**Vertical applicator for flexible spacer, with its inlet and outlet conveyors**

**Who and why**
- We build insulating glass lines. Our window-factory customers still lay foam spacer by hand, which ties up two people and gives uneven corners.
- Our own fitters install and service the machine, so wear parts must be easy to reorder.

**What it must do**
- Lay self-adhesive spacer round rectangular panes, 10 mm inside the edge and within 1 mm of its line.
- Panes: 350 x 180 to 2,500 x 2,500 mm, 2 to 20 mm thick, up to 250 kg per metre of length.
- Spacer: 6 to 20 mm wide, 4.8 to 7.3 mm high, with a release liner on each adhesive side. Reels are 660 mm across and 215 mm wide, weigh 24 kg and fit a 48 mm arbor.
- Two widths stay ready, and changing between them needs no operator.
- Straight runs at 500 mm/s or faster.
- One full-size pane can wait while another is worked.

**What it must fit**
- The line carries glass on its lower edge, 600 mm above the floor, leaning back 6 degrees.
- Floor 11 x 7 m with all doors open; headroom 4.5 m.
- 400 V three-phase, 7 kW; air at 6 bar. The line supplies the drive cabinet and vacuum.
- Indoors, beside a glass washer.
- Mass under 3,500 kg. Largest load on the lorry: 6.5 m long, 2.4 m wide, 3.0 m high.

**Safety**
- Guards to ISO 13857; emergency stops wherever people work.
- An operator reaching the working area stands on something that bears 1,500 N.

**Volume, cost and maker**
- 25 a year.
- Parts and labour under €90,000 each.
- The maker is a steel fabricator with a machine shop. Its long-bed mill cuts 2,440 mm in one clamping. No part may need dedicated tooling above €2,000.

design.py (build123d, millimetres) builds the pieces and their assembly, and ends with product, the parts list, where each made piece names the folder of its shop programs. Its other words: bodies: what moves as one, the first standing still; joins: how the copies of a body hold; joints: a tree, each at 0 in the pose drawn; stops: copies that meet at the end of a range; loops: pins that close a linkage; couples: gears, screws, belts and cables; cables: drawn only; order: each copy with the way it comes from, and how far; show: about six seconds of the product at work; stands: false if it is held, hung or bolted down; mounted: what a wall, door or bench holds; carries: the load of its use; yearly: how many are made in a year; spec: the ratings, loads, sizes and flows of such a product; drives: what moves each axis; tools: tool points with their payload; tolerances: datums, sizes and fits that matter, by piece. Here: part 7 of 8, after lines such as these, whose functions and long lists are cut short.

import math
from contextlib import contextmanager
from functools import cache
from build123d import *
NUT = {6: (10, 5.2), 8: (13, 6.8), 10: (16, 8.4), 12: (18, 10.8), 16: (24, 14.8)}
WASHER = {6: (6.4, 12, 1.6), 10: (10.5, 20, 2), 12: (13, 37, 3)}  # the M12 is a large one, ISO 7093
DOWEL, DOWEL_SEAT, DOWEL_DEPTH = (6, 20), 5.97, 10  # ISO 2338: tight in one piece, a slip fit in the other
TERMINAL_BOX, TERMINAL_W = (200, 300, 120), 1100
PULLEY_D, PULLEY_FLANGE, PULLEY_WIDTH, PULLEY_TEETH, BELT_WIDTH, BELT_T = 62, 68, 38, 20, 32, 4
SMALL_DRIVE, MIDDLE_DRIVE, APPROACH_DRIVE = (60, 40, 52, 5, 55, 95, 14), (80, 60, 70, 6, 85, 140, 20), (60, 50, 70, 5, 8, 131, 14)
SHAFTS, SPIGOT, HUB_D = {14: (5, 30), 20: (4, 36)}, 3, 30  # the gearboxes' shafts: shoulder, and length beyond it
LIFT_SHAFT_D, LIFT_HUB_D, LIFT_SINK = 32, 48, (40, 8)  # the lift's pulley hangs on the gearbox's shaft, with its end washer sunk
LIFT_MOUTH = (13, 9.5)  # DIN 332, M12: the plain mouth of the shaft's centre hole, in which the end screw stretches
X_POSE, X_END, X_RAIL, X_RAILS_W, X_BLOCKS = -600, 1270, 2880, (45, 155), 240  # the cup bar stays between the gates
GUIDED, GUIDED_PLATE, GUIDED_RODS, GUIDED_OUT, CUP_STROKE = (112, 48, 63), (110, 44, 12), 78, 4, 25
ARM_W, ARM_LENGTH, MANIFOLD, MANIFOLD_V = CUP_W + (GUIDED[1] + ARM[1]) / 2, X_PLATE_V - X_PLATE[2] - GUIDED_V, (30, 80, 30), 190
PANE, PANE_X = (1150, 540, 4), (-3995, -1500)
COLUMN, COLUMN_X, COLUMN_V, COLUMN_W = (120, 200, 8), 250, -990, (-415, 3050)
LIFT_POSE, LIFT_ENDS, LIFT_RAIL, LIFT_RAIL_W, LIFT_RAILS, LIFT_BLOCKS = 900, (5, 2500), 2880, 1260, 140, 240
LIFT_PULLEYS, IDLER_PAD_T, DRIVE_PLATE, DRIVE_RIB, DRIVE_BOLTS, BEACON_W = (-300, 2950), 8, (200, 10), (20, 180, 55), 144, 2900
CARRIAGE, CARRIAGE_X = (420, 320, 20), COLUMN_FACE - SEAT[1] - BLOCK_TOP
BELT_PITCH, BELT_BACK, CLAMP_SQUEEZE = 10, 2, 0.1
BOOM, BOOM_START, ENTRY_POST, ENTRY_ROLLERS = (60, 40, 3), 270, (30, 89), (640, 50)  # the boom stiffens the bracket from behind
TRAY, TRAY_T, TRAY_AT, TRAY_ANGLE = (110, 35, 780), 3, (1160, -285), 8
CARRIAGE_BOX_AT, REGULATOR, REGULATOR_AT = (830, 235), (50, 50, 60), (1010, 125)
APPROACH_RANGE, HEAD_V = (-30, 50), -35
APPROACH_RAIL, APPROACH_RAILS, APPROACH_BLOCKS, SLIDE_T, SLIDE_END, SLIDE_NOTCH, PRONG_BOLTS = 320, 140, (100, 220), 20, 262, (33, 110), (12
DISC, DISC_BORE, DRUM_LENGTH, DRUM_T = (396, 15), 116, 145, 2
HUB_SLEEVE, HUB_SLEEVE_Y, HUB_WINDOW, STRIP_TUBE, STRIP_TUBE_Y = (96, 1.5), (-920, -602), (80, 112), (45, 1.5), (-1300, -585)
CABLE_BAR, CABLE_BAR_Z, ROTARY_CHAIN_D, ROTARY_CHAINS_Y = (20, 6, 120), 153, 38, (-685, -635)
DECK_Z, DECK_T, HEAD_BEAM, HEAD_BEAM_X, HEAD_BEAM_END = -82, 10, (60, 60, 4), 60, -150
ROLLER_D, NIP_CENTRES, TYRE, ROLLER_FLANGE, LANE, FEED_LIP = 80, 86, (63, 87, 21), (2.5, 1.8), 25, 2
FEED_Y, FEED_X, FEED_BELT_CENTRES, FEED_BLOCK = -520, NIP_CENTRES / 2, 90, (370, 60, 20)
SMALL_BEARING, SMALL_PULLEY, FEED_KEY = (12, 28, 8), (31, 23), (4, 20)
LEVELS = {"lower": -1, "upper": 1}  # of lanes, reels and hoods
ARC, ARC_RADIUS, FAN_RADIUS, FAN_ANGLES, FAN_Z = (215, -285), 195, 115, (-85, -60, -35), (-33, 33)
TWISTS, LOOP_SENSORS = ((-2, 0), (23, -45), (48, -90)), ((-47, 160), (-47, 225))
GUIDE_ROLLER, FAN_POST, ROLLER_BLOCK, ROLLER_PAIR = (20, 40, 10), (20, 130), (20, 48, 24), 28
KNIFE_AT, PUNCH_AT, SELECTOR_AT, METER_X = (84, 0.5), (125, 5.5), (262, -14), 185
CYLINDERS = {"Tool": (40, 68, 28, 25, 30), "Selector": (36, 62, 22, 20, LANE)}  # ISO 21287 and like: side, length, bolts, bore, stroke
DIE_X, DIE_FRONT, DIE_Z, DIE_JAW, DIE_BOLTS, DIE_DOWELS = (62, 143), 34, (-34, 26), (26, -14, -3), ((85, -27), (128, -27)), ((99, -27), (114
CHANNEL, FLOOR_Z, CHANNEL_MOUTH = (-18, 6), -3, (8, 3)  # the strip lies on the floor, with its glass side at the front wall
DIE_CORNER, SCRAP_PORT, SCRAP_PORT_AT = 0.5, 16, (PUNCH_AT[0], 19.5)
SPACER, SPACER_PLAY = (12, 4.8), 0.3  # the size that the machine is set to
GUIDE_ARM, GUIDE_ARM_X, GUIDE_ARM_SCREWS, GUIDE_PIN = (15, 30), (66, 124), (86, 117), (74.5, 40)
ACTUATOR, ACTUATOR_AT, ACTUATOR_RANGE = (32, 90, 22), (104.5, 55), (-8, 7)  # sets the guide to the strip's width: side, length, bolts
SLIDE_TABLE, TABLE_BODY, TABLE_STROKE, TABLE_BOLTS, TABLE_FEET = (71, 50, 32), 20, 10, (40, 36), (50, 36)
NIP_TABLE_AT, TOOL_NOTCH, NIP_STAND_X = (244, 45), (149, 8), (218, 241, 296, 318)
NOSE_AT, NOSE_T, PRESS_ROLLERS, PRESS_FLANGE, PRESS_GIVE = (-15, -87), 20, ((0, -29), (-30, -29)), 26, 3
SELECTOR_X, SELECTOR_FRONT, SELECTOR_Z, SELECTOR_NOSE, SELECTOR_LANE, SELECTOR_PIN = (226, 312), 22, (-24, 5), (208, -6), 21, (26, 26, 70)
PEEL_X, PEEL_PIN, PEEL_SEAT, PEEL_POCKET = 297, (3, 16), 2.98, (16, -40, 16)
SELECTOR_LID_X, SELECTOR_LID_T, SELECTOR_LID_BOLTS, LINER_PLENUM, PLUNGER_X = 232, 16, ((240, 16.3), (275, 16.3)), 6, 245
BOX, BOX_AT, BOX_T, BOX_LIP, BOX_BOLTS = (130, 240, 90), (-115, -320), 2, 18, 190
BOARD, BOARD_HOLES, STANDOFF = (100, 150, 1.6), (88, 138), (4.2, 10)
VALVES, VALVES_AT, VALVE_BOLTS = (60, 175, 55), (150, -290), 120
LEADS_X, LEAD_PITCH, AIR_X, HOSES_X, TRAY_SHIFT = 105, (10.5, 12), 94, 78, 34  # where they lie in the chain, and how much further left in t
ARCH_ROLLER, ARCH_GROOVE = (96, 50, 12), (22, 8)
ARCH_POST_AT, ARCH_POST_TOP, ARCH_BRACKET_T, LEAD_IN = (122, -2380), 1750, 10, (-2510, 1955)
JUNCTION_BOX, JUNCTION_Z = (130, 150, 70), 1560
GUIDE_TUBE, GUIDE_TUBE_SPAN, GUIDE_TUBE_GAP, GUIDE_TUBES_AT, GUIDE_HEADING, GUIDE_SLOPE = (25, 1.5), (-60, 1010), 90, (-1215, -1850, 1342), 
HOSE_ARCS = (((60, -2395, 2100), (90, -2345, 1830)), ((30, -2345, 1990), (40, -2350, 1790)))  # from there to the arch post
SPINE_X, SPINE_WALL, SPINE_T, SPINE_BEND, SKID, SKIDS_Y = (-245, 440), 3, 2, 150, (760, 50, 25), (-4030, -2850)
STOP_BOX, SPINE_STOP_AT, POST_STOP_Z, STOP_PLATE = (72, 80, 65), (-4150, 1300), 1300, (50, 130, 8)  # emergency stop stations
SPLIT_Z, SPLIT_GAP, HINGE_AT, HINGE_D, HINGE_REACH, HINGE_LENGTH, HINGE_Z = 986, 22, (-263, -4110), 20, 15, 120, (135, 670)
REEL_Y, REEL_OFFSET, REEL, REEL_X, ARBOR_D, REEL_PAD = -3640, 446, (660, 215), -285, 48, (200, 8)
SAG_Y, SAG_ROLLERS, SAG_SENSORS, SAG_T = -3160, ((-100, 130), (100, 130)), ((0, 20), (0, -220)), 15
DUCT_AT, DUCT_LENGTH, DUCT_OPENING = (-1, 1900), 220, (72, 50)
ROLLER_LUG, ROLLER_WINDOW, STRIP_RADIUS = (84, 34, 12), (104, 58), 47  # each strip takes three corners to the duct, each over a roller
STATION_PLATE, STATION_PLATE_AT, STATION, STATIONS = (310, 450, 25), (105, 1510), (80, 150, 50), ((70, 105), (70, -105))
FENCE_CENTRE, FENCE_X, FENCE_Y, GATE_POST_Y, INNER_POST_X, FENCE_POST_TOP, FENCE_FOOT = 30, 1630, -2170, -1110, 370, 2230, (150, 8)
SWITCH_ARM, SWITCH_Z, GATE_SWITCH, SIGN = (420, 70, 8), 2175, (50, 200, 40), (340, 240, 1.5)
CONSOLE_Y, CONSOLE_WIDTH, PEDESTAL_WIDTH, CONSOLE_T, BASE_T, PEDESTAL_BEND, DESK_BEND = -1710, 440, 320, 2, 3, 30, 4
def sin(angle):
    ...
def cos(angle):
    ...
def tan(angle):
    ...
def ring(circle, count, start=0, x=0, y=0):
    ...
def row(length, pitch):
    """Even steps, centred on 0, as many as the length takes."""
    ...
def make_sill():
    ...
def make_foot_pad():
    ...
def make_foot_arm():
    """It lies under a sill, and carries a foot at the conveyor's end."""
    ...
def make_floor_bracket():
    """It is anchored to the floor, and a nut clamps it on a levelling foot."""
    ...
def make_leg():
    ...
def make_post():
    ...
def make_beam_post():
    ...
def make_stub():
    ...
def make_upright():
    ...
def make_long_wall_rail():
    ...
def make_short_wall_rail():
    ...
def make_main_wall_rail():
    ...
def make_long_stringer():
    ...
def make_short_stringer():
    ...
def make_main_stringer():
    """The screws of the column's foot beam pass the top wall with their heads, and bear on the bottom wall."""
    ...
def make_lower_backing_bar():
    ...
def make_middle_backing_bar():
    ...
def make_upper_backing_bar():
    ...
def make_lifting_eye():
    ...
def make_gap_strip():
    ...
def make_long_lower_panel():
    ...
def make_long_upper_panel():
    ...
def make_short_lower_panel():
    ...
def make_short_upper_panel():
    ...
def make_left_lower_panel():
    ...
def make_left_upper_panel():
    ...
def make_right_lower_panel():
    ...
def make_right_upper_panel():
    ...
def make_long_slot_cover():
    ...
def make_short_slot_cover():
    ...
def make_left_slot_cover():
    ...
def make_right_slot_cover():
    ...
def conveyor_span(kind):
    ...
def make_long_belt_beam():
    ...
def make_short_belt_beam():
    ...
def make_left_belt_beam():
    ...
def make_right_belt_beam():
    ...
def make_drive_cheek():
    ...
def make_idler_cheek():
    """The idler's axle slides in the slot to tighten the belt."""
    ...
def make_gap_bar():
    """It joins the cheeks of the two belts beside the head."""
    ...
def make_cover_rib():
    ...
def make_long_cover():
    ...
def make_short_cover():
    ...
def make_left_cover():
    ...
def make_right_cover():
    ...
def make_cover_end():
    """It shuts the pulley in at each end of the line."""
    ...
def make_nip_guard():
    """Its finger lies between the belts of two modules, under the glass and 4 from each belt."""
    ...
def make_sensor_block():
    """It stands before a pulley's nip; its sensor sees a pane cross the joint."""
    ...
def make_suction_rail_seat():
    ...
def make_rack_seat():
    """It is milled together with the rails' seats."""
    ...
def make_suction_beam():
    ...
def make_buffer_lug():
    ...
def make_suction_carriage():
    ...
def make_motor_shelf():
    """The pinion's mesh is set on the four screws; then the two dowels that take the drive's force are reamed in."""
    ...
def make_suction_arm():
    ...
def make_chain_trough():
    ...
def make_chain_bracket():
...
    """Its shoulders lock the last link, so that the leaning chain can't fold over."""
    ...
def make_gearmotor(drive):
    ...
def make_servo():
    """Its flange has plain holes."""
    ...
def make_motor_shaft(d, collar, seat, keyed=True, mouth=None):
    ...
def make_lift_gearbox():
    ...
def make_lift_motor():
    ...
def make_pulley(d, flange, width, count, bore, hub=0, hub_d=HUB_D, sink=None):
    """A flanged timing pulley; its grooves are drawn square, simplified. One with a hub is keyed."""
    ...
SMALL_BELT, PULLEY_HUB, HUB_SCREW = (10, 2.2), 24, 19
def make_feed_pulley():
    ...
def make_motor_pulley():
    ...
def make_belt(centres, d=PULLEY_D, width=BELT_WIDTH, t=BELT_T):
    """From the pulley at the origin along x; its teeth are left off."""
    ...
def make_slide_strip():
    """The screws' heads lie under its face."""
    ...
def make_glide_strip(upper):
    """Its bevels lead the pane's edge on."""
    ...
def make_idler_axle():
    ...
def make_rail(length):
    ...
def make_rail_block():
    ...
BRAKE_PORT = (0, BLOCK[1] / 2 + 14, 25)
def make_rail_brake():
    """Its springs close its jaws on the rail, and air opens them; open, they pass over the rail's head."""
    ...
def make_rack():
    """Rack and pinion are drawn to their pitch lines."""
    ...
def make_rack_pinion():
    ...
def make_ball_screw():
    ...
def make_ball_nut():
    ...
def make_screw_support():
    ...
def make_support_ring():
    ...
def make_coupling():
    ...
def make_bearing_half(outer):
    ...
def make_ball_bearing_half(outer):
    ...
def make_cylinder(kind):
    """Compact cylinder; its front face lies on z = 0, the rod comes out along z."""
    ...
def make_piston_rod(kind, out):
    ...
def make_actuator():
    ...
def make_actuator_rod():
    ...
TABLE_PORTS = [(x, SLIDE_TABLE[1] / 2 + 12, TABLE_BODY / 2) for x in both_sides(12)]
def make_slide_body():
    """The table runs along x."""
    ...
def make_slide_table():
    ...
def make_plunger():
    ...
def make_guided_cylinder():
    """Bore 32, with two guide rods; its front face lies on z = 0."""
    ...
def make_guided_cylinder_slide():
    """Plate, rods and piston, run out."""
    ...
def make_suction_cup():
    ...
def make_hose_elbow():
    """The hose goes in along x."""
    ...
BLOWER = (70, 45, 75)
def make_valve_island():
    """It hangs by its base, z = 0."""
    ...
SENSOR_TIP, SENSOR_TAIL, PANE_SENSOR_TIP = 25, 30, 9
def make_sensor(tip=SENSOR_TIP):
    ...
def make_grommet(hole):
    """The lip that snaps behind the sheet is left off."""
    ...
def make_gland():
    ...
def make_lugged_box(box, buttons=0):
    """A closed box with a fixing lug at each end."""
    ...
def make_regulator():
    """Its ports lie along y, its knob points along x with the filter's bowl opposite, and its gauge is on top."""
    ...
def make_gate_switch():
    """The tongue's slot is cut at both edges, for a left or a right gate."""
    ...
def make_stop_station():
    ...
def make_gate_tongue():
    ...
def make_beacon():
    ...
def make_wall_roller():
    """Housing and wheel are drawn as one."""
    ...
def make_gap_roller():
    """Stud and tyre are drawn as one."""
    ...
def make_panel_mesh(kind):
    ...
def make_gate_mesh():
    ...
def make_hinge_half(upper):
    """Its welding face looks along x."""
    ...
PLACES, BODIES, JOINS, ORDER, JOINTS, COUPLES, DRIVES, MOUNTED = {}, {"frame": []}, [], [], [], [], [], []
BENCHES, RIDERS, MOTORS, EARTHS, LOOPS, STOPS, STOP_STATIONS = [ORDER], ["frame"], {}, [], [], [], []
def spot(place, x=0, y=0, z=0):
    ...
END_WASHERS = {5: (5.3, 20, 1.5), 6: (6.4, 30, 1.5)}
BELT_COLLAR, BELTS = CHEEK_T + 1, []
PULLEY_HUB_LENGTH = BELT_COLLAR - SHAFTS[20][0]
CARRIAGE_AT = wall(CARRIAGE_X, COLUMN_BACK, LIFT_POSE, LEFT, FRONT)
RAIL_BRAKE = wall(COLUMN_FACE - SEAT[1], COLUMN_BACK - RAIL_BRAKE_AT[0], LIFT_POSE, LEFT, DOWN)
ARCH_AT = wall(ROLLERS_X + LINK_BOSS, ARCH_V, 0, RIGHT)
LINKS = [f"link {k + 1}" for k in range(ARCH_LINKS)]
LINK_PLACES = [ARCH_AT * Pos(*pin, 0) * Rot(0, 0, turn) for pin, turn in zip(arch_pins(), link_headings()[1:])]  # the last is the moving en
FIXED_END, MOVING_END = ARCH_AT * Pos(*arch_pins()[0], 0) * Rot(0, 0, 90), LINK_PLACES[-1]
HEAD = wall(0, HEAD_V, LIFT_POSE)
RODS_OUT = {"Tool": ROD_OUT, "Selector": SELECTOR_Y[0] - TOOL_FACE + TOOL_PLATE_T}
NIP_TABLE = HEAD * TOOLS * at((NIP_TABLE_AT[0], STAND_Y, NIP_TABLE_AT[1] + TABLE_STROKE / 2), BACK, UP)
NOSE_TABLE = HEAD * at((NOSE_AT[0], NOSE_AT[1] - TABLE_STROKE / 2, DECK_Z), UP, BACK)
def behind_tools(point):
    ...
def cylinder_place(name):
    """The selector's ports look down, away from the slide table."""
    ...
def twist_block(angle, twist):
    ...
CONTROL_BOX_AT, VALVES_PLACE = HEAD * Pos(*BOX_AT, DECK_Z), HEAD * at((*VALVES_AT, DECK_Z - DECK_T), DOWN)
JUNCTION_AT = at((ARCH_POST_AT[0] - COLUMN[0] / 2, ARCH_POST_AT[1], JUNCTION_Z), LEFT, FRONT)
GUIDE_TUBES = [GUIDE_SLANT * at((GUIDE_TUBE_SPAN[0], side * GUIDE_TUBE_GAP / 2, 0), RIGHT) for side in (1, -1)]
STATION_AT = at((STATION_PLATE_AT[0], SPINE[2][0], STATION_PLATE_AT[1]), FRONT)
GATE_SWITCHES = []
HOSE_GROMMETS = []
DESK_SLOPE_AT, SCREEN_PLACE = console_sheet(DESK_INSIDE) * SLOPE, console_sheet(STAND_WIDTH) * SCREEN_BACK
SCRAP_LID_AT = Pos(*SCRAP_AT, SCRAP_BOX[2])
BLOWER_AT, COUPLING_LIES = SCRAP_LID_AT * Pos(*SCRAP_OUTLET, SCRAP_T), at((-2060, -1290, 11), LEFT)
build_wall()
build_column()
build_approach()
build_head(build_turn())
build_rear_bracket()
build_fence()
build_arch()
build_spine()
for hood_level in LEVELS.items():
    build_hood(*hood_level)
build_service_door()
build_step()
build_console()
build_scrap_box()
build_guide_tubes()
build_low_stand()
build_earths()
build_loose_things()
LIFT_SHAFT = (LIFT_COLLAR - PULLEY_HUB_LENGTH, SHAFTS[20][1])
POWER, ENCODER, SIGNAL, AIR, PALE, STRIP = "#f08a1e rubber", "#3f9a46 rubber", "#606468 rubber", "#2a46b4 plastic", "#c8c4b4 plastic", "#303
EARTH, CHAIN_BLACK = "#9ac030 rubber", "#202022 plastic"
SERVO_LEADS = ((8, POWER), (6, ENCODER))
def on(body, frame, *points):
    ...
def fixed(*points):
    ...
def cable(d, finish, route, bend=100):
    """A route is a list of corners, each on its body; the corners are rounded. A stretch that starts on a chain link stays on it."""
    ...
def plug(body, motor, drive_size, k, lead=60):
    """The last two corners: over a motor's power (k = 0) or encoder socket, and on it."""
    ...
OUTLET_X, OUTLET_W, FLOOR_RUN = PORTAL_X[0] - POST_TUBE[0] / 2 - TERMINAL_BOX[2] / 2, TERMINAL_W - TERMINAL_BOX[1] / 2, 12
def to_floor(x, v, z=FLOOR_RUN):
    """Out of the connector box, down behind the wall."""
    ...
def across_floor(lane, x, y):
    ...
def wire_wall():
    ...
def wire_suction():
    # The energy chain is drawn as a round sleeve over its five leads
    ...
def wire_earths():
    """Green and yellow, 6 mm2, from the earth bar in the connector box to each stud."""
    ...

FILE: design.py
def over_arch(x, out):
    """A corner at each pin of the chain, so far outside its middle line."""
    turns = [Rot(0, 0, bend / 2) * Pos(0, out / cos(bend / 2), x - ARCH_AT.position.X) for bend in link_bends()]
    return [(body, (place * turn).position) for body, place, turn in zip([*LINKS, "lift"], LINK_PLACES, turns)]


def up_post(x, out):
    """From the connector box along the floor, and up the arch post's back."""
    start, beside, back, z = OUTLET_X + x - 130, x - 175, ARCH_POST_AT[1] - COLUMN[1] / 2 - 20 - out, 22 - out
    return to_floor(start, 430 + out, z) + fixed((start, -1150, z), (beside, -2050, z), (beside, back - 50, z), (x, back - 50, z), (x, back, 300), (x, back, ARCH_POST_TOP + 50))


def through_arch(x, out):
    """Through the chain, and down to the tray on the rear bracket."""
    z = CARRIAGE_X - x
    route = on("frame", FIXED_END, (-300, out, x - ARCH_AT.position.X)) + over_arch(x, out)
    return route + on("lift", CARRIAGE_AT, (ARCH_END[0] - out, 0, z), (ARCH_END[0] - 15 - out, -130, z + TRAY_SHIFT))


def on_tray(x, out, *spots):
    return on("lift", CARRIAGE_AT, *[(a - out, TRAY_AT[1] + (a - TRAY_AT[0]) * tan(TRAY_ANGLE) + 23 + out, CARRIAGE_X - x + TRAY_SHIFT) for a in spots])


def trunk(lane, tier, leaves=None):
    """A lead's way to the tray's front, and up in the short loop that gives it slack for the approach; or to where it leaves the tray."""
    x, out = LEADS_X + LEAD_PITCH[0] * lane, LEAD_PITCH[1] * (tier - 1)
    route = up_post(x, out) + through_arch(x, out) + on_tray(x, out, ARCH_END[0] - 35, leaves or 610)
    return route if leaves else route + on("lift", CARRIAGE_AT, (470 + out, -250 + out, 95 - 6 * lane), (430 + out, -125, 135 - 6 * lane))


# What passes the hub: diameter, angle at the sleeve's mouth, rotary chain, and place in that chain (along the axis, and outward)
BUNDLE = ring(24, 8) + ring(9, 3)
HUB_LEADS = (*[(d, angle, 0, place) for d, angle, place in zip((6, 6, 6, 6, 7, 7, 8, 8, 8, 8, 6), (265, 250, 235, 220, 110, 95, 205, 190, 175, 160, 145), BUNDLE)],
             (12, 70, 1, (0, 10)), (SCRAP_PORT, 295, 1, (-8.5, -3)), (SCRAP_PORT, 330, 1, (8.5, -3)))
LOOP_START, LOOP_BEND = 245, 485


def polar(r, angle, y):
    return (r * cos(angle), y, r * sin(angle))


def in_drum(chain, along=0, out=0):
    """Round the sleeve, then back inside the drum to the cable bar. Nothing twists: from turn -270 to 90
    the bend rolls from the window on through 260 degrees, and the chain winds from the drum onto the sleeve."""
    y, step = ROTARY_CHAINS_Y[chain] + along, (LOOP_BEND - LOOP_START) / 5.5
    inner, outer = (HUB_SLEEVE[0] + ROTARY_CHAIN_D) / 2 + 1 + out, (DISC[0] - ROTARY_CHAIN_D) / 2 - 1 - out
    ahead = Vector(polar((outer - inner) / 2, LOOP_BEND + 90, 0))
    sleeve_side = [*[polar(inner / cos(step / 2), LOOP_START + k * step, y) for k in range(1, 6)], ahead + polar(inner, LOOP_BEND, y)]
    return on("approach", HEAD, *sleeve_side) + on("turn", HEAD, ahead + polar(outer, LOOP_BEND, y), *[polar(outer / cos(12), LOOP_BEND - angle, y) for angle in (12, 36, 54)])


def through_hub(n):
    """Along the sleeve, out of its window, and through a rotary chain."""
    d, mouth, chain, (along, out) = HUB_LEADS[n]
    y, start, middle = ROTARY_CHAINS_Y[chain] + along, HUB_SLEEVE_Y[0] + 20, (STRIP_TUBE[0] + HUB_SLEEVE[0]) / 4 - HUB_SLEEVE[1] / 2
    count = math.ceil(abs(LOOP_START - mouth) / 45)
    turn, advance = (LOOP_START - mouth) / count, (y - 4 * (d - 6) - start) / count
    mouth_side = [polar(70, (mouth + 270) / 2 if mouth > 120 else mouth, HUB_SLEEVE_Y[0] - 290), polar(middle, mouth, HUB_SLEEVE_Y[0] - 150)]
    route = on("approach", HEAD, *mouth_side, *[polar(middle / cos(turn / 2), mouth + k * turn, start + k * advance) for k in range(count + 1)])
    return route + in_drum(chain, along, out) + on("turn", HEAD, *[polar(115 + 5 * n, 45, at_y) for at_y in (y + 20, -560)])


def to_head(lane, tier, n):
    return trunk(lane, tier) + through_hub(n)


def wire_carriage():
    # The rotary chains are drawn as round sleeves over their leads and hoses
    for chain in range(2):
        cable(ROTARY_CHAIN_D, CHAIN_BLACK, in_drum(chain)[1:-1])
    box = CARRIAGE_AT * CARRIAGE_BOX
    for k, (d, finish) in enumerate(SERVO_LEADS):
        first, over = 6 - 6 * k, on("turn", HEAD, (190, -400, 130 - 12 * k), (230, -290, 20))
        cable(d, finish, trunk(5, k, 600) + plug("lift", "ball screw", (APPROACH_DRIVE[0] - 4, *APPROACH_DRIVE[1:]), k, 140))
        cable(d, finish, trunk(0, k) + on("lift", HEAD, (-100, -1200, -150 + 12 * k)) + plug("approach", "turn pinion", MIDDLE_DRIVE, k, 90))
        cable(d, finish, to_head(1, k, first) + plug("turn", "lower feed motor", SMALL_DRIVE, k))
        cable(d, finish, to_head(2 + k, 2, first + 1) + on("turn", HEAD, (20, -520, 130 - 12 * k)) + plug("turn", "upper feed motor", SMALL_DRIVE, k, 50))
        cable(d, finish, to_head(3, k, first + 2) + on("turn", HEAD, (80, -480, 140 - 12 * k)) + over + plug("turn", "lower metering", SMALL_DRIVE, k, 50))
        cable(d, finish, to_head(4, k, first + 3) + on("turn", HEAD, (70, -430, 150 - 12 * k)) + plug("nip", "upper metering", SMALL_DRIVE, k))
        cable(7, SIGNAL, trunk(2, k, 960) + on("lift", box, *[(40 + 12 * k, b, 14) for b in (-300, -JUNCTION_BOX[1] / 2)]))
        onward = on("lift", box, *[(a, -30 - 14 * k, 45) for a in (-JUNCTION_BOX[0] / 2, -200)]) + through_hub(4 + k)
        cable(7, SIGNAL, onward + on("turn", HEAD, (-50, -480, 130 - 12 * k), (BOX_AT[0] + GLANDS[k][0], -115, 70)) + into_box(k, 58))
    socket = on("turn", behind_tools(ACTUATOR_AT), *[(0, 0, -ACTUATOR[1] - 14 - out) for out in (60, 0)])
    cable(6, SIGNAL, to_head(4, 2, 10) + on("turn", HEAD, (30, -400, 110)) + socket)
    x, out, port = LEADS_X + 5 * LEAD_PITCH[0], LEAD_PITCH[1], (CARRIAGE_AT.inverse() * RAIL_BRAKE * Pos(BRAKE_PORT)).position
    behind = on("lift", CARRIAGE_AT, *[(a, b, port.Z) for a, b in ((ARCH_END[0] - out, -90), (port.X + 44, -90), (port.X + 44, 0), (port.X, 0))])
    cable(6, AIR, up_post(x, out) + through_arch(x, out)[:-2] + behind, 40)


TERMINAL_Y, TERMINAL_Z = 62, STANDOFF[1] + BOARD[2] + 12


def terminal_y(gland):
    """The upper glands' terminals stand behind those of the lower ones."""
    return TERMINAL_Y - (GLANDS[gland][2] - GLANDS[-1][2])


def into_box(gland, lead=40, shift=0):
    """Through a gland of the control box, to the terminal behind it."""
    x, y, z = GLANDS[gland]
    end = terminal_y(gland)
    return on("turn", CONTROL_BOX_AT, (x + shift, y + 27 + lead, z), (x + shift, y, z), (x + shift, end + 25, z), (x + shift, end, TERMINAL_Z))


def valve_port(n, k, reach):
    y = VALVES_AT[1] + row(VALVES[1] - 50, 25)[n]
    return on("turn", HEAD, *[(VALVES_AT[0] + VALVES[0] / 2 + out, y, -125 - 12 * k) for out in (0, reach)])


def from_valve(n, k, top):
    """From a port of the valve island, up through the deck's window."""
    return valve_port(n, k, 30) + on("turn", HEAD, *[(260 + 10 * k, VALVES_AT[1] - 15 + 23 * n, z) for z in (-125 - 12 * k, top)])


def wire_head():
    below, tools = DECK_Z - DECK_T - SENSOR_TAIL, HEAD * TOOLS
    for k, (x, y) in enumerate(DECK_SENSORS):
        route = on("turn", HEAD, (x, y, below), (x, y, -185 - 6 * k), (-85 + 8 * k - 4, -130, -185 - 6 * k))
        cable(4, SIGNAL, route + into_box(3, 43, 8 * k - 4), 40)
    cable(4, SIGNAL, on("turn", tools * EDGE_SENSOR, *[(0, 0, SENSOR_TAIL + out) for out in (0, 50)]) + on("turn", HEAD, (-85, -133, 20)) + into_box(3), 40)
    valves = on("turn", HEAD, (VALVES_AT[0], VALVES_AT[1] + VALVES[1] / 2, -103), (VALVES_AT[0], -120, -103), (150, -110, -180), (-145, -110, -180))
    cable(7, SIGNAL, valves + into_box(2, 63), 40)
    for n, (name, (kind, point)) in enumerate(CYLINDER_SPOTS.items()):
        side, length = CYLINDERS[kind][:2]
        for k, z in enumerate((-8, 8 - length)):
            top = DECK_Z + 6 + 5 * k if name == "selector" else 115 + 10 * n + 5 * k
            behind = [(0, abs(top - point[1]), -length - 30)] if name == "selector" else []
            cable(4, AIR, from_valve(n, k, top) + on("turn", cylinder_place(name), *behind, (0, abs(top - point[1]), z), (0, side / 2 + 12, z)), 30)
    for k, (x, y, z) in enumerate(TABLE_PORTS):
        cable(4, AIR, from_valve(3, k, NIP_TABLE_AT[1] + x) + on("turn", NIP_TABLE, (x, y + 55, z - 50), (x, y + 55, z), (x, y, z)), 30)
    # The fifth valve lifts the press rollers; through its regulator, 1.5 bar press them on with 34 N, wherever the glass lies within the stroke.
    for k, (x, y, z) in enumerate(TABLE_PORTS):
        under = on("turn", HEAD, (VALVES_AT[0] + VALVES[0] / 2 + 30 + 8 * k, -135 + 8 * k, -112))
        cable(4, AIR, valve_port(4, k, 30 + 8 * k) + under + on("turn", NOSE_TABLE, (x, y + 35, -30), (x, y + 35, z), (x, y, z)), 30)


def scrap_hose(k):
    """From the box's lid up through a guide tube, in an arc through the fence to the arch post, and through the chain to the head."""
    out, length, inlet = 18 * k - 9, GUIDE_TUBE_SPAN[1] - GUIDE_TUBE_SPAN[0], SCRAP_LID_AT * Pos(*SCRAP_INLETS[k], 0)
    route = on("frame", inlet, (0, 0, -30), (0, 0, 150)) + on("frame", GUIDE_TUBES[k], (0, 0, -130), (0, 0, length + 150))
    route += on("frame", HOSE_GROMMETS[k], (0, 0, -75), (0, 0, 75))
    route += fixed(*HOSE_ARCS[k], (HOSES_X, ARCH_POST_AT[1] - 80 - out, HOSE_ARCS[k][-1][2]))
    return route + through_arch(HOSES_X, out) + on_tray(HOSES_X, out, ARCH_END[0] - 35, 920) + hose_bow(out) + through_hub(12 + k)


def hose_bow(out):
    return on("lift", CARRIAGE_AT, (830, -285 + out, 85), (740, -150 + out, 80), (480, -115 + out, 95))


def wire_hoses():
    tools, island, regulator = HEAD * TOOLS, VALVES_AT[1] - VALVES[1] / 2, CARRIAGE_AT * REGULATOR_PLACE
    side, high = REGULATOR[1] / 2, REGULATOR[2] / 2
    rising = on("lift", CARRIAGE_AT, (ARCH_END[0], -130, high), (REGULATOR_AT[0] + 110, -130, high)) + on("lift", regulator, (0, -110, high), (0, -side, high))
    cable(12, PALE, up_post(AIR_X, 0) + through_arch(AIR_X, 0)[:-1] + rising)
    air = on("lift", regulator, (0, side, high), (0, 450, high)) + through_hub(11)
    cable(12, PALE, air + on("turn", HEAD, (310, -300, 140), (310, -300, -160), (240, -450, -103), (VALVES_AT[0], -450, -103), (VALVES_AT[0], island, -103)), 130)
    # One hose draws off the punch's slugs and the other both liners. A dark conduit holds them together where they bow over the leads' loop.
    cable(SCRAP_PORT, PALE, scrap_hose(0) + on("turn", HEAD, (110, -440, 175)) + on("turn", tools, *[(*SCRAP_PORT_AT, z) for z in (220, DIE_Z[1] - 12)]), 130)
    cable(SCRAP_PORT, PALE, scrap_hose(1) + on("turn", HEAD, (135, -440, 175)) + on("selector", tools, *[(*LINER_PORT_AT, z) for z in (200, SELECTOR_Z[1] + LINER_PLENUM + 2)]), 130)
    cable(42, CHAIN_BLACK, hose_bow(0), 130)
    # The wide hose takes the box's air away.
    wide = to_floor(OUTLET_X - 30, 505, 25) + fixed((-250, 300, 25), (-250, -1100, 25), (-180, -1550, 95), (-200, -1900, 25), (-900, -1870, 25), (-940, -1750, 330), (-531, -1750, 666), (-808, -1750, 1090))
    cable(45, "#b4ab8c plastic", wide + on("frame", BLOWER_AT, (120, 0, 330), (0, 0, 240), (0, 0, BLOWER[2])), 200)
    x, y, z = spot(BLOWER_AT, 0, BLOWER[0] / 2 + 18, BLOWER[1] / 2)
    cable(8, AIR, across_floor(5, x, -1290) + fixed((x, -1290, z), (x, y, z)), 60)

def wire_magazine():
    for n, (name, side) in enumerate(LEVELS.items()):
        z = SPLIT_Z + side * REEL_OFFSET
        for k, (d, finish) in enumerate(SERVO_LEADS):
            cable(d, finish, to_spine(2 * n + k) + fixed((150, -3400, z - 220 - 12 * k)) + plug("frame", f"{name} reel", MIDDLE_DRIVE, k, 110))
        for k, (y, dz) in enumerate(SAG_SENSORS):
            tail = (SPINE_X[0] + SENSOR_TAIL, SAG_Y + y, z + dz)
            cable(4, SIGNAL, to_spine(4 + 2 * n + k, True) + fixed((-100, *tail[1:]), tail))
    for k, (x, y) in enumerate(STATIONS):
        way_out = on("frame", STATION_AT, (0, 2.2 - 4.4 * k, -150), (0, 2.2 - 4.4 * k, 11), (x, y, 11), (x, y, STATION_PLATE[2]))
        cable(4, SIGNAL, to_spine(8 + k, True) + fixed((250, -3900, 1200)) + way_out, 14)
    for k, (y, z) in enumerate(HOOD_SWITCH_SPOTS):
        tail = (SPINE_X[0] + SPINE_WALL + SENSOR_TAIL, y, z)
        cable(4, SIGNAL, to_spine(10 + k, True) + fixed((-100, y - 150, z), (-100, y, z), tail))
    cable(4, SIGNAL, to_spine(13, True) + on("frame", STOP_STATIONS[-1], (0, 0, -100), (0, 0, 0)))
    cable(8, SIGNAL, to_floor(OUTLET_X + 46, 470) + fixed((OUTLET_X + 46, -1150, FLOOR_RUN), (0, -2030, 60), (JUNCTION_AT.position.X - 45, ARCH_POST_AT[1], 60)) + on("frame", JUNCTION_AT, (0, -400, 45), (0, -JUNCTION_BOX[1] / 2, 45)))


def to_spine(lane, signal=False):
    """Along the floor and in at the spine's back; signals come from the junction box."""
    x, z = SPINE_GLAND[0] + 9 * (lane % 4 - 1.5), SPINE_GLAND[1] + (-10, 0, 8, 16)[lane // 4]
    if signal:
        start = on("frame", JUNCTION_AT, *[(8 * lane - 64, y, 55) for y in (-JUNCTION_BOX[1] / 2, -300)]) + fixed((0, -2520, 1000), (x, -2570, 400))
    else:
        start = to_floor(OUTLET_X - 45 + 10 * lane, 475, 44) + fixed((OUTLET_X - 45 + 10 * lane, -1150, 44), (170 + 10 * lane, -2000, 44), (170 + 10 * lane, -2160, 44),
                                                                       (20 + 10 * lane, -2200, 48), (20 + 10 * lane, -2520, 48))
    return start + fixed((x, -2640, z), (x, -2950, z))


def wire_guards():
    for k, (place, side) in enumerate(zip(GATE_SWITCHES, (-1, 1))):
        end = place.position + Vector(-side * 20, -GATE_SWITCH[1] / 2, 0)
        x, y = FENCE_CENTRE + side * (FENCE_X - 90), GATE_POST_Y + 30
        cable(6, SIGNAL, across_floor(4 * k, x, y) + fixed((x, y, SWITCH_Z), (end.X, y + 70, SWITCH_Z), end), 60)
    for k, (place, drop) in enumerate(zip(STOP_STATIONS, (1050, 1200))):
        x, y, _ = spot(place, 0, -drop, 90)
        cable(6, SIGNAL, across_floor(7 + k, x + 90 * k, y) + on("frame", place, (0, 150 - drop, 45), (0, -STOP_BOX[1] / 2, 45)), 60)
    tops = [on("frame", DESK_SLOPE_AT, (*BUTTON_SPOTS[0], -85), (*BUTTON_SPOTS[0], -47)), on("frame", DESK_SLOPE_AT, (*BUTTON_SPOTS[2], -70), (*BUTTON_SPOTS[2], -47)), screen_lead(-4)]
    for k, top in enumerate(tops):
        y = CONSOLE_Y + 9 * (k - 1)
        cable(6, SIGNAL, across_floor(k + 1, CONSOLE_DUCT, y) + fixed((CONSOLE_DUCT, y, 900), (DESK_DUCT, y, 1010), (DESK_DUCT, y, 1100)) + top, 26)
    cable(4, SIGNAL, on("frame", DESK_SLOPE_AT, *[(*BUTTON_SPOTS[k], z) for k, z in ((2, -47), (2, -72), (1, -72), (1, -47))]), 15)
    cable(4, SIGNAL, on("frame", DESK_SLOPE_AT, (*KEYBOARD_AT, 0), (*KEYBOARD_AT, -50)) + screen_lead(4), 30)
    coil = [(-FENCE_X + FENCE_CENTRE - 100 + 32 * cos(90 * k), GATE_POST_Y - 105 + 32 * sin(90 * k), 1300 - 17 * k) for k in range(74)]
    heap = [(-1720 - 9 * k, -1290 + 45 * cos(90 * k), 52 + 45 * sin(90 * k)) for k in range(26)]
    x, y = FENCE_CENTRE - FENCE_X - 36, GATE_POST_Y - 45
    feed = across_floor(6, x - 100, y + 120) + fixed((x, y, 40), (x, y, 1400), (x - 60, y, 1400))
    cable(8, AIR, feed + fixed(*coil, *heap) + on("frame", COUPLING_LIES, (0, 0, -60), (0, 0, 0)))


def screen_lead(y):
    x = SCREEN_DUCT
    return fixed((x, CONSOLE_Y + y, 1170), (x, CONSOLE_Y + y, 1262), (x, CONSOLE_Y + 130, 1262)) + on("frame", SCREEN_PLACE, (-130 - 3 * y, -80, -50), (-130 - 3 * y, -80, 0))


def thread_strips():
    """The flat strips are drawn as round cords."""
    r, tools, middle = STRIP_RADIUS, HEAD * TOOLS, FLOOR_Z + SPACER[1] / 2
    for k, side in enumerate(LEVELS.values()):
        z, lane, x = SPLIT_Z + side * REEL_OFFSET, side * LANE / 2, STRIP_X[k]
        sag, high, (first, second) = SPINE_X[0] - SAG_T - ARCH_ROLLER[1] / 2, z + STRIP_LEVEL, (SAG_Y + y for y, _ in SAG_ROLLERS)
        route = fixed((REEL_X - 30, REEL_Y + 60, z + REEL[0] / 2 - 72), (REEL_X - 30, first - 80, high + 15), (sag, first + r, high), (sag, first + r, z - 100), (sag, second - r, z - 100), (sag, second - r, high),
                      (WINDOW_ROLLER[0] - r, STRIP_Y, high), (x, STRIP_Y, high), (x, STRIP_Y, DUCT_AT[1]), (x, LEAD_IN[0] + r, LEAD_IN[1] - r), (x, LEAD_IN[0] + r, LEAD_IN[1] + 60))
        route += over_arch(x, r)[1:-1] + on("lift", CARRIAGE_AT, *[(a, 0, CARRIAGE_X - x) for a in (ARCH_END[0] - r, ENTRY_ROLLERS[0] - r)])
        route += on("approach", HEAD, (0, STRIP_TUBE_Y[0] - 50, lane), (0, STRIP_TUBE_Y[0] + 50, lane))
        route += on("turn", HEAD, (0, -450, lane), *[spot(on_arc(angle, ARC_RADIUS), z=lane) for angle in FAN_ANGLES])
        for angle, twist in TWISTS:
            route += on("turn", twist_block(angle, twist), *[(s, 0, GUIDE_ROLLER[1] / 2 + lane) for s in (-12, 12)])
        # The waiting strip's tip lies beside the metering nip, and past its middle.
        cable(SPACER[1], STRIP, route + on("turn", tools, (SELECTOR_X[1] + 10, -LANE * k, middle), ((METER_X - 15) * k, -LANE * k, middle)), r)


wire_wall()
wire_suction()
wire_earths()
wire_carriage()
wire_head()
wire_hoses()
wire_magazine()
wire_guards()
thread_strips()



INSET, LAYING_SPEED, CHAIN_STEP = 10, 600, 50
PRESSING = PRESS_GIVE - SPACER[0] - PANE[2] - HEAD_V - PRESS_ROLLERS[0][1] - GUIDE_ROLLER[0] / 2


def laying(x, w, turn, laid, seconds, approach=PRESSING, **tools):
    """The laying point is over (x, w) of the pane, after so much strip."""
    travel, feed = -PANE_X[1] - x, math.degrees(2 * laid / ROLLER_D)
    return {"move": {"glass travel": travel, "lift": w - LIFT_POSE, "turn": turn, "approach": approach, "press": -PRESS_GIVE * (approach == PRESSING), "punch": 0, "knife": 0, **tools,
                     **{belt: round(travel * 360 / (BELT_PITCH * PULLEY_TEETH), 1) for belt in BELTS[2:4]}, "lower feed": round(feed, 1),
                     "upper metering": round(feed, 1), "lower metering": round(-feed, 1), "lower reel": round(feed * ROLLER_D / (REEL[0] - 140), 1)}, "seconds": seconds}


def show():
    left, right, low, high = INSET, PANE[0] - INSET, INSET, PANE[1] - INSET
    moves, laid = [laying(right, low, -270, 0, 1.4, APPROACH_RANGE[0]), laying(right, low, -270, 0, 0.45)], 0
    corners = [(right, low), (right, high), (left, high), (left, low), (right, low)]
    for k, (start, end) in enumerate(zip(corners, corners[1:])):
        # Punch and knife stand upstream, so they strike that far before the corner; the cut end runs out without feed.
        (tool, ahead), edge, turn = ("punch", PUNCH_AT[0]) if k < 3 else ("knife", KNIFE_AT[0]), math.dist(start, end), 90 * k - 270
        strike = [b + (a - b) * ahead / edge for a, b in zip(start, end)]
        laid += edge - ahead
        moves += [laying(*strike, turn, laid, round((edge - ahead) / LAYING_SPEED, 2)) | {"steady": True},
                  laying(*strike, turn, laid, 0.15, **{tool: CYLINDERS["Tool"][4]}), laying(*strike, turn, laid, 0.15)]
        laid += ahead * (tool == "punch")
        moves += [laying(*end, turn, laid, round(ahead / LAYING_SPEED, 2)) | {"steady": True}, laying(*end, turn, laid, 0.1, press=-TABLE_STROKE)]
        if k < 3:
            moves += [laying(*end, turn + 90, laid, 0.4, press=-TABLE_STROKE), laying(*end, turn + 90, laid, 0.1)]
    changing = {"selector": LANE, "strip guide": ACTUATOR_RANGE[0], "cups": CUP_STROKE}
    return moves + [laying(right, low, 0, laid, 0.45, APPROACH_RANGE[0], nip=TABLE_STROKE), laying(right, low + 300, 0, laid, 0.5, APPROACH_RANGE[0], **changing)]


def with_chain(moves):
    now, steps, drawn = {}, [], link_bends()
    for move in moves:
        goal = move["move"]
        count = math.ceil(abs(goal["lift"] - now.get("lift", 0)) / CHAIN_STEP)
        for k in range(1, count + 1):
            pose = {name: round(now.get(name, 0) + (value - now.get(name, 0)) * k / count, 2) for name, value in goal.items()}
            bends = [(name, round(bend - start, 2)) for name, bend, start in zip(LINKS, link_bends(pose["lift"]), drawn)]
            steps.append({"move": pose | dict(bends[1:-1]), "seconds": round(move["seconds"] / count, 3), "steady": True})
        steps += [move] * (count == 0)
        now |= goal
    return steps


SHOW = with_chain(show())


def copies(name, piece):
    return [place * piece for place in PLACES[name]]


if __name__ == "__main__":
    assembly = Compound(children=[
        *copies("Long stringer", make_long_stringer()),  # Long stringer
        *copies("Sill", make_sill()),  # Sill
        *copies("Foot pad", make_foot_pad()),  # Foot pad
        *copies("Foot arm", make_foot_arm()),  # Foot arm
        *copies("Floor bracket", make_floor_bracket()),  # Floor bracket
        *copies("Nut M16", make_nut(16, *NUT[16])),  # Nut M16
        *copies("Levelling foot", make_levelling_foot()),  # Levelling foot
        *copies("Leg", make_leg()),  # Leg
        *copies("Post", make_post()),  # Post
        *copies("Stub", make_stub()),  # Stub
        *copies("Upright", make_upright()),  # Upright
        *copies("Earth stud", make_earth_stud()),  # Earth stud
        *copies("Long wall rail", make_long_wall_rail()),  # Long wall rail
        *copies("Lifting eye", make_lifting_eye()),  # Lifting eye
        *copies("Long belt beam", make_long_belt_beam()),  # Long belt beam
        *copies("Drive cheek", make_drive_cheek()),  # Drive cheek
        *copies("Idler cheek", make_idler_cheek()),  # Idler cheek
        *copies("Cover rib", make_cover_rib()),  # Cover rib
        *copies("Short stringer", make_short_stringer()),  # Short stringer
        *copies("Short wall rail", make_short_wall_rail()),  # Short wall rail
        *copies("Short belt beam", make_short_belt_beam()),  # Short belt beam
        *copies("Main stringer", make_main_stringer()),  # Main stringer
        *copies("Beam post", make_beam_post()),  # Beam post
        *copies("Portal post", make_portal_post()),  # Portal post
        *copies("Tie flange", make_tie_flange()),  # Tie flange
        *copies("Chain trough", make_chain_trough()),  # Chain trough
        *copies("Main wall rail", make_main_wall_rail()),  # Main wall rail
        *copies("Lower backing bar", make_lower_backing_bar()),  # Lower backing bar
        *copies("Middle backing bar", make_middle_backing_bar()),  # Middle backing bar
        *copies("Upper backing bar", make_upper_backing_bar()),  # Upper backing bar
        *copies("Left belt beam", make_left_belt_beam()),  # Left belt beam
        *copies("Right belt beam", make_right_belt_beam()),  # Right belt beam
        *copies("Gap bar", make_gap_bar()),  # Gap bar
        *copies("Foot beam", make_foot_beam()),  # Foot beam
        *copies("Column stub", make_column_stub()),  # Column stub
        *copies("Stub flange", make_stub_flange()),  # Stub flange
        *copies("Portal beam", make_portal_beam()),  # Portal beam
        *copies("Portal riser", make_portal_riser()),  # Portal riser
        *copies("Portal knee", make_portal_knee()),  # Portal knee
        *copies("Rear riser", make_rear_riser()),  # Rear riser
        *copies("Portal diagonal", make_portal_diagonal()),  # Portal diagonal
        *copies("Tie", make_tie()),  # Tie
        *copies("Tie gusset", make_tie_gusset()),  # Tie gusset
        *copies("Cap screw M8x35", make_cap_screw(8, 35)),  # Cap screw M8x35
        *copies("Nut M8", make_nut(8, *NUT[8])),  # Nut M8
        *copies("Suction beam", make_suction_beam()),  # Suction beam
        *copies("Suction rail seat", make_suction_rail_seat()),  # Suction rail seat
        *copies("Rack seat", make_rack_seat()),  # Rack seat
        *copies("Buffer lug", make_buffer_lug()),  # Buffer lug
        *copies("Cap screw M10x16", make_cap_screw(10, 16)),  # Cap screw M10x16
        *copies("Slide strip", make_slide_strip()),  # Slide strip
        *copies("Countersunk screw M5x16", make_countersunk_screw(5, 16)),  # Countersunk screw M5x16
        *copies("Belt motor", make_gearmotor(MIDDLE_DRIVE)),  # Belt motor
        *copies("Belt motor shaft", make_motor_shaft(20, *SHAFTS[20])),  # Belt motor shaft
        *copies("Countersunk screw M6x20", make_countersunk_screw(6, 20)),  # Countersunk screw M6x20
        *copies("Drive pulley", make_pulley(PULLEY_D, PULLEY_FLANGE, PULLEY_WIDTH, PULLEY_TEETH, 20, PULLEY_HUB_LENGTH)),  # Drive pulley
        *copies("End washer M6", make_ring(*END_WASHERS[6])),  # End washer M6
        *copies("Cap screw M6x25", make_cap_screw(6, 25)),  # Cap screw M6x25
        *copies("Idler axle", make_idler_axle()),  # Idler axle
        *copies("Idler pulley", make_pulley(PULLEY_D, PULLEY_FLANGE, PULLEY_WIDTH, PULLEY_TEETH, 20)),  # Idler pulley
        *copies("Washer M12", make_ring(*WASHER[12])),  # Washer M12
        *copies("Nut M12", make_nut(12, *NUT[12])),  # Nut M12
        *copies("Long belt", make_belt(conveyor_span("Long"))),  # Long belt
        *copies("Short belt", make_belt(conveyor_span("Short"))),  # Short belt
        *copies("Left belt", make_belt(conveyor_span("Left"))),  # Left belt
        *copies("Right belt", make_belt(conveyor_span("Right"))),  # Right belt
        *copies("Gap roller", make_gap_roller()),  # Gap roller
        *copies("Suction rail", make_rail(X_RAIL)),  # Suction rail
        *copies("Rail block", make_rail_block()),  # Rail block
        *copies("Cap screw M6x20", make_cap_screw(6, 20)),  # Cap screw M6x20
        *copies("Rack", make_rack()),  # Rack
        *copies("Buffer", make_buffer()),  # Buffer
        *copies("Suction carriage", make_suction_carriage()),  # Suction carriage
        *copies("Suction arm", make_suction_arm()),  # Suction arm
        *copies("Cap screw M8x30", make_cap_screw(8, 30)),  # Cap screw M8x30
        *copies("Guided cylinder", make_guided_cylinder()),  # Guided cylinder
        *copies("Guided cylinder slide", make_guided_cylinder_slide()),  # Guided cylinder slide
        *copies("Vacuum manifold", make_lugged_box(MANIFOLD)),  # Vacuum manifold
        *copies("Button screw M6x16", make_button_screw(6, 16)),  # Button screw M6x16
        *copies("Cap screw M6x16", make_cap_screw(6, 16)),  # Cap screw M6x16
        *copies("Chain bracket", make_chain_bracket()),  # Chain bracket
        *copies("Motor shelf", make_motor_shelf()),  # Motor shelf
        *copies("Suction motor", make_gearmotor(MIDDLE_DRIVE)),  # Suction motor
        *copies("Suction motor shaft", make_motor_shaft(20, *SHAFTS[20])),  # Suction motor shaft
        *copies("Rack pinion", make_rack_pinion()),  # Rack pinion
        *copies("Dowel", make_dowel(*DOWEL)),  # Dowel
        *copies("Cup bar", make_cup_bar()),  # Cup bar
        *copies("Suction cup", make_suction_cup()),  # Suction cup
        *copies("Hose elbow", make_hose_elbow()),  # Hose elbow
        *copies("Cap screw M8x25", make_cap_screw(8, 25)),  # Cap screw M8x25
        *copies("Gap strip", make_gap_strip()),  # Gap strip
        *copies("Button screw M5x8", make_button_screw(5, 8)),  # Button screw M5x8
        *copies("Terminal box", make_lugged_box(TERMINAL_BOX)),  # Terminal box
        *copies("Button screw M6x10", make_button_screw(6, 10)),  # Button screw M6x10
        *copies("Long lower panel", make_long_lower_panel()),  # Long lower panel
        *copies("Long slot cover", make_long_slot_cover()),  # Long slot cover
        *copies("Countersunk screw M5x8", make_countersunk_screw(5, 8)),  # Countersunk screw M5x8
        *copies("Pane sensor", make_sensor(PANE_SENSOR_TIP)),  # Pane sensor
        *copies("Long upper panel", make_long_upper_panel()),  # Long upper panel
        *copies("Countersunk screw M5x12", make_countersunk_screw(5, 12)),  # Countersunk screw M5x12
        *copies("Wall roller", make_wall_roller()),  # Wall roller
        *copies("Long cover", make_long_cover()),  # Long cover
        *copies("Cover end", make_cover_end()),  # Cover end
        *copies("Rivet nut", make_rivet_nut()),  # Rivet nut
        *copies("Short lower panel", make_short_lower_panel()),  # Short lower panel
        *copies("Short slot cover", make_short_slot_cover()),  # Short slot cover
        *copies("Short upper panel", make_short_upper_panel()),  # Short upper panel
        *copies("Short cover", make_short_cover()),  # Short cover
        *copies("Left lower panel", make_left_lower_panel()),  # Left lower panel
        *copies("Left slot cover", make_left_slot_cover()),  # Left slot cover
        *copies("Left upper panel", make_left_upper_panel()),  # Left upper panel
        *copies("Right lower panel", make_right_lower_panel()),  # Right lower panel
        *copies("Right slot cover", make_right_slot_cover()),  # Right slot cover
        *copies("Right upper panel", make_right_upper_panel()),  # Right upper panel
        *copies("Lower glide strip", make_glide_strip(False)),  # Lower glide strip
        *copies("Upper glide strip", make_glide_strip(True)),  # Upper glide strip
        *copies("Left cover", make_left_cover()),  # Left cover
        *copies("Right cover", make_right_cover()),  # Right cover
        *copies("Nip guard", make_nip_guard()),  # Nip guard
        *copies("Sensor block", make_sensor_block()),  # Sensor block
        *copies("Cap screw M6x80", make_cap_screw(6, 80)),  # Cap screw M6x80
        *copies("Joint sensor", make_sensor()),  # Joint sensor
        *copies("Column", make_column()),  # Column
        *copies("Column flange", make_column_flange()),  # Column flange
        *copies("Column cap", make_column_cap()),  # Column cap
        *copies("Lifting lug", make_lifting_lug()),  # Lifting lug
        *copies("Lift rail seat", make_lift_rail_seat()),  # Lift rail seat
        *copies("Idler pad", make_idler_pad()),  # Idler pad
        *copies("Drive rib", make_drive_rib()),  # Drive rib
        *copies("Jack lug", make_jack_lug()),  # Jack lug
        *copies("Lift rail", make_rail(LIFT_RAIL)),  # Lift rail
        *copies("Beacon", make_beacon()),  # Beacon
        *copies("Cap screw M12x30", make_cap_screw(12, 30)),  # Cap screw M12x30
        *copies("Cap screw M8x20", make_cap_screw(8, 20)),  # Cap screw M8x20
        *copies("Stop station", make_stop_station()),  # Stop station
        *copies("Belt clamp", make_belt_clamp()),  # Belt clamp
        *copies("Lift belt", make_belt(LIFT_PULLEYS[1] - LIFT_PULLEYS[0], t=BELT_BACK)),  # Lift belt
        *copies("Clamp plate", make_clamp_plate()),  # Clamp plate
        *copies("Cap screw M4x20", make_cap_screw(4, 20)),  # Cap screw M4x20
        *copies("Rail brake", make_rail_brake()),  # Rail brake
        *copies("Lift carriage", make_lift_carriage()),  # Lift carriage
        *copies("Approach rail", make_rail(APPROACH_RAIL)),  # Approach rail
        *copies("Drive plate", make_drive_plate()),  # Drive plate
        *copies("Lift gearbox", make_lift_gearbox()),  # Lift gearbox
        *copies("Lift motor", make_lift_motor()),  # Lift motor
        *copies("Lift motor shaft", make_motor_shaft(LIFT_SHAFT_D, *LIFT_SHAFT, mouth=LIFT_MOUTH)),  # Lift motor shaft
        *copies("Lift pulley", make_pulley(PULLEY_D, PULLEY_FLANGE, PULLEY_WIDTH, PULLEY_TEETH, LIFT_SHAFT_D, PULLEY_HUB_LENGTH, LIFT_HUB_D, LIFT_SINK)),  # Lift pulley
        *copies("Washer M10", make_ring(*WASHER[10])),  # Washer M10
        *copies("Cap screw M10x30", make_cap_screw(10, 30)),  # Cap screw M10x30
        *copies("Nut M10", make_nut(10, *NUT[10])),  # Nut M10
        *copies("Hex screw M10x45", make_hex_screw(10, 45)),  # Hex screw M10x45
        *copies("Nut bracket", make_nut_bracket()),  # Nut bracket
        *copies("Ball nut", make_ball_nut()),  # Ball nut
        *copies("Ball screw", make_ball_screw()),  # Ball screw
        *copies("Cap screw M5x20", make_cap_screw(5, 20)),  # Cap screw M5x20
        *copies("Screw support", make_screw_support()),  # Screw support
        *copies("Screw support ring", make_support_ring()),  # Screw support ring
        *copies("Lock nut M12x1", make_nut(12, NUT[12][0], 6)),  # Lock nut M12x1
        *copies("Approach slide", make_approach_slide()),  # Approach slide
        *copies("Coupling", make_coupling()),  # Coupling
        *copies("Motor bracket", make_motor_bracket()),  # Motor bracket
        *copies("Approach motor", make_servo()),  # Approach motor
        *copies("Approach motor shaft", make_motor_shaft(APPROACH_DRIVE[6], 4, 28, False)),  # Approach motor shaft
        *copies("Bearing plate", make_bearing_plate()),  # Bearing plate
        *copies("Turn bearing outer ring", make_bearing_half(True)),  # Turn bearing outer ring
        *copies("Turn bearing inner ring", make_bearing_half(False)),  # Turn bearing inner ring
        *copies("Turn motor", make_gearmotor(MIDDLE_DRIVE)),  # Turn motor
        *copies("Turn motor shaft", make_motor_shaft(20, *SHAFTS[20])),  # Turn motor shaft
        *copies("Turn pinion", make_turn_pinion()),  # Turn pinion
        *copies("Ring gear", make_ring_gear()),  # Ring gear
        *copies("Head disc", make_head_disc()),  # Head disc
        *copies("Drum", make_drum()),  # Drum
        *copies("Head beam", make_head_beam()),  # Head beam
        *copies("Cable bar", make_cable_bar()),  # Cable bar
        *copies("Deck pad", make_deck_pad()),  # Deck pad
        *copies("Cap screw M8x90", make_cap_screw(8, 90)),  # Cap screw M8x90
        *copies("Hub foot", make_hub_foot()),  # Hub foot
        *copies("Hub web", make_hub_web()),  # Hub web
        *copies("Strip tube", make_strip_tube()),  # Strip tube
        *copies("Hub sleeve", make_hub_sleeve()),  # Hub sleeve
        *copies("Hub ring", make_hub_ring()),  # Hub ring
        *copies("Bell mouth", make_bell_mouth()),  # Bell mouth
        *copies("Feed block", make_feed_block()),  # Feed block
        *copies("Feed bearing outer ring", make_ball_bearing_half(True)),  # Feed bearing outer ring
        *copies("Feed bearing inner ring", make_ball_bearing_half(False)),  # Feed bearing inner ring
        *copies("Lower feed shaft", make_lower_feed_shaft()),  # Lower feed shaft
        *copies("Feed spacer", make_feed_spacer()),  # Feed spacer
        *copies("Feed key", make_feed_key()),  # Feed key
        *copies("Feed roller", make_feed_roller()),  # Feed roller
        *copies("Backing roller", make_backing_roller()),  # Backing roller
        *copies("Tyre", make_ring(*TYRE)),  # Tyre
        *copies("End washer M5", make_ring(*END_WASHERS[5])),  # End washer M5
        *copies("Cap screw M5x12", make_cap_screw(5, 12)),  # Cap screw M5x12
        *copies("Feed motor", make_gearmotor(SMALL_DRIVE)),  # Feed motor
        *copies("Feed motor shaft", make_motor_shaft(14, *SHAFTS[14])),  # Feed motor shaft
        *copies("Cap screw M5x25", make_cap_screw(5, 25)),  # Cap screw M5x25
        *copies("Upper feed shaft", make_upper_feed_shaft()),  # Upper feed shaft
        *copies("Deck", make_deck()),  # Deck
        *copies("Motor pulley", make_motor_pulley()),  # Motor pulley
        *copies("Feed pulley", make_feed_pulley()),  # Feed pulley
        *copies("Set screw M4x6", make_set_screw(4, 6)),  # Set screw M4x6
        *copies("Feed belt", make_belt(FEED_BELT_CENTRES, SMALL_PULLEY[0], *SMALL_BELT)),  # Feed belt
        *copies("Valve island", make_valve_island()),  # Valve island
        *copies("Tool plate", make_tool_plate()),  # Tool plate
        *copies("Tool cylinder", make_cylinder("Tool")),  # Tool cylinder
        *copies("Tool cylinder rod", make_piston_rod("Tool", RODS_OUT["Tool"])),  # Tool cylinder rod
        *copies("Cap screw M5x16", make_cap_screw(5, 16)),  # Cap screw M5x16
        *copies("Selector cylinder", make_cylinder("Selector")),  # Selector cylinder
        *copies("Selector cylinder rod", make_piston_rod("Selector", RODS_OUT["Selector"])),  # Selector cylinder rod
        *copies("Metering motor", make_gearmotor(SMALL_DRIVE)),  # Metering motor
        *copies("Metering motor shaft", make_motor_shaft(14, *SHAFTS[14])),  # Metering motor shaft
        *copies("Knife", make_knife()),  # Knife
        *copies("Punch", make_punch()),  # Punch
        *copies("Die", make_die()),  # Die
        *copies("Strip guide", make_strip_guide()),  # Strip guide
        *copies("Guide actuator", make_actuator()),  # Guide actuator
        *copies("Guide actuator rod", make_actuator_rod()),  # Guide actuator rod
        *copies("Guide arm", make_guide_arm()),  # Guide arm
        *copies("Guide pin", make_dowel(6, GUIDE_PIN[1])),  # Guide pin
        *copies("Cap screw M5x40", make_cap_screw(5, 40)),  # Cap screw M5x40
        *copies("Edge bracket", make_edge_bracket()),  # Edge bracket
        *copies("Sensor", make_sensor()),  # Sensor
        *copies("Nip stand", make_nip_stand()),  # Nip stand

        *copies("Slide table body", make_slide_body()),  # Slide table body
        *copies("Slide table", make_slide_table()),  # Slide table
        *copies("Metering carrier", make_metering_carrier()),  # Metering carrier
        *copies("Metering roller", make_metering_roller()),  # Metering roller
        *copies("Metering rim", make_metering_rim()),  # Metering rim
        *copies("Selector", make_selector()),  # Selector
        *copies("Selector pin", make_dowel(6, SELECTOR_PIN[2])),  # Selector pin
        *copies("Peel pin", make_dowel(*PEEL_PIN)),  # Peel pin
        *copies("Selector lid", make_selector_lid()),  # Selector lid
        *copies("Strip plunger", make_plunger()),  # Strip plunger
        *copies("Nose bracket", make_nose_bracket()),  # Nose bracket
        *copies("Press roller", make_press_roller()),  # Press roller
        *copies("Trailing roller", make_trailing_roller()),  # Trailing roller
        *copies("Roller bush", make_roller_bush()),  # Roller bush
        *copies("Shoulder screw 10x40", make_shoulder_screw(10, 40)),  # Shoulder screw 10x40
        *copies("Fan post", make_fan_post()),  # Fan post
        *copies("Guide roller", make_guide_roller()),  # Guide roller
        *copies("Shoulder screw 10x120", make_shoulder_screw(10, 120)),  # Shoulder screw 10x120
        *copies("Twist bracket", make_twist_bracket()),  # Twist bracket
        *copies("Roller block", make_roller_block()),  # Roller block
        *copies("Control box", make_control_box()),  # Control box
        *copies("Standoff", make_ring(3, *STANDOFF)),  # Standoff
        *copies("Clinch nut M4", make_clinch_nut(4)),  # Clinch nut M4
        *copies("Cable gland", make_gland()),  # Cable gland
        *copies("Gland nut", make_nut(20, 26, 6)),  # Gland nut
        *copies("Head board", make_head_board()),  # Head board
        *copies("Cap screw M3x8", make_cap_screw(3, 8)),  # Cap screw M3x8
        *copies("Control box lid", make_control_box_lid()),  # Control box lid
        *copies("Button screw M4x8", make_button_screw(4, 8)),  # Button screw M4x8
        *copies("Boom", make_boom()),  # Boom
        *copies("Rear bracket", make_rear_bracket()),  # Rear bracket
        *copies("Chain seat", make_chain_seat()),  # Chain seat
        *copies("Cable tray", make_cable_tray()),  # Cable tray
        *copies("Filter regulator", make_regulator()),  # Filter regulator
        *copies("Chain moving end", make_chain_moving_end()),  # Chain moving end
        *copies("Entry post", make_entry_post()),  # Entry post
        *copies("Arch roller", make_arch_roller()),  # Arch roller
        *copies("Shoulder screw 12x100", make_shoulder_screw(12, 100)),  # Shoulder screw 12x100
        *copies("Fence foot", make_fence_foot()),  # Fence foot
        *copies("Fence post", make_fence_post()),  # Fence post
        *copies("Hinge pin half", make_hinge_half(False)),  # Hinge pin half
        *copies("Switch arm", make_switch_arm()),  # Switch arm
        *copies("Open stop", make_open_stop()),  # Open stop
        *copies("Tube plug", make_tube_plug()),  # Tube plug
        *copies("Dark fence post", make_fence_post()),  # Dark fence post
        *copies("Stop plate", make_stop_plate()),  # Stop plate
        *copies("Guard frame", make_guard_frame()),  # Guard frame
        *copies("Guard pane", make_guard_pane()),  # Guard pane
        *copies("Fence stile", make_fence_stile()),  # Fence stile
        *copies("Side fence rail", make_side_fence_rail()),  # Side fence rail
        *copies("Fence mullion", make_fence_mullion()),  # Fence mullion
        *copies("Side mesh", make_panel_mesh("Side")),  # Side mesh
        *copies("Sign plate", make_sign_plate()),  # Sign plate
        *copies("Front fence rail", make_front_fence_rail()),  # Front fence rail
        *copies("Front mesh", make_panel_mesh("Front")),  # Front mesh
        *copies("Warning plate", make_warning_plate()),  # Warning plate
        *copies("Tool holder", make_tool_holder()),  # Tool holder
        *copies("Tool hanger", make_tool_hanger()),  # Tool hanger
        *copies("Grip", make_grip()),  # Grip
        *copies("Tool tip", make_tool_tip()),  # Tool tip
        *copies("Middle fence rail", make_middle_fence_rail()),  # Middle fence rail
        *copies("Fence pane", make_fence_pane()),  # Fence pane
        *copies("Grommet 25", make_grommet(25)),  # Grommet 25
        *copies("Gate stile", make_gate_stile()),  # Gate stile
        *copies("Gate bottom rail", make_gate_bottom_rail()),  # Gate bottom rail
        *copies("Gate middle rail", make_gate_middle_rail()),  # Gate middle rail
        *copies("Gate top rail", make_gate_top_rail()),  # Gate top rail
        *copies("Gate notch stile", make_gate_notch_stile()),  # Gate notch stile
        *copies("Gate notch rail", make_gate_notch_rail()),  # Gate notch rail
        *copies("Gate edge", make_gate_edge()),  # Gate edge
        *copies("Gate mesh", make_gate_mesh()),  # Gate mesh
        *copies("Gate handle", make_gate_handle()),  # Gate handle
        *copies("Gate tongue", make_gate_tongue()),  # Gate tongue
        *copies("Hinge socket half", make_hinge_half(True)),  # Hinge socket half
        *copies("Gate stop", make_gate_stop()),  # Gate stop
        *copies("Gate switch", make_gate_switch()),  # Gate switch
        *copies("Arch post", make_arch_post()),  # Arch post
        *copies("Arch bracket", make_arch_bracket()),  # Arch bracket
        *copies("Lead in post", make_lead_in_post()),  # Lead in post
        *copies("Chain fixed end", make_chain_fixed_end()),  # Chain fixed end
        *copies("Chain link", make_chain_link()),  # Chain link
        *copies("Junction box", make_lugged_box(JUNCTION_BOX)),  # Junction box
        *copies("Reel wall", make_reel_wall()),  # Reel wall
        *copies("Clinch nut M5", make_clinch_nut(5)),  # Clinch nut M5
        *copies("Reel pad", make_reel_pad()),  # Reel pad
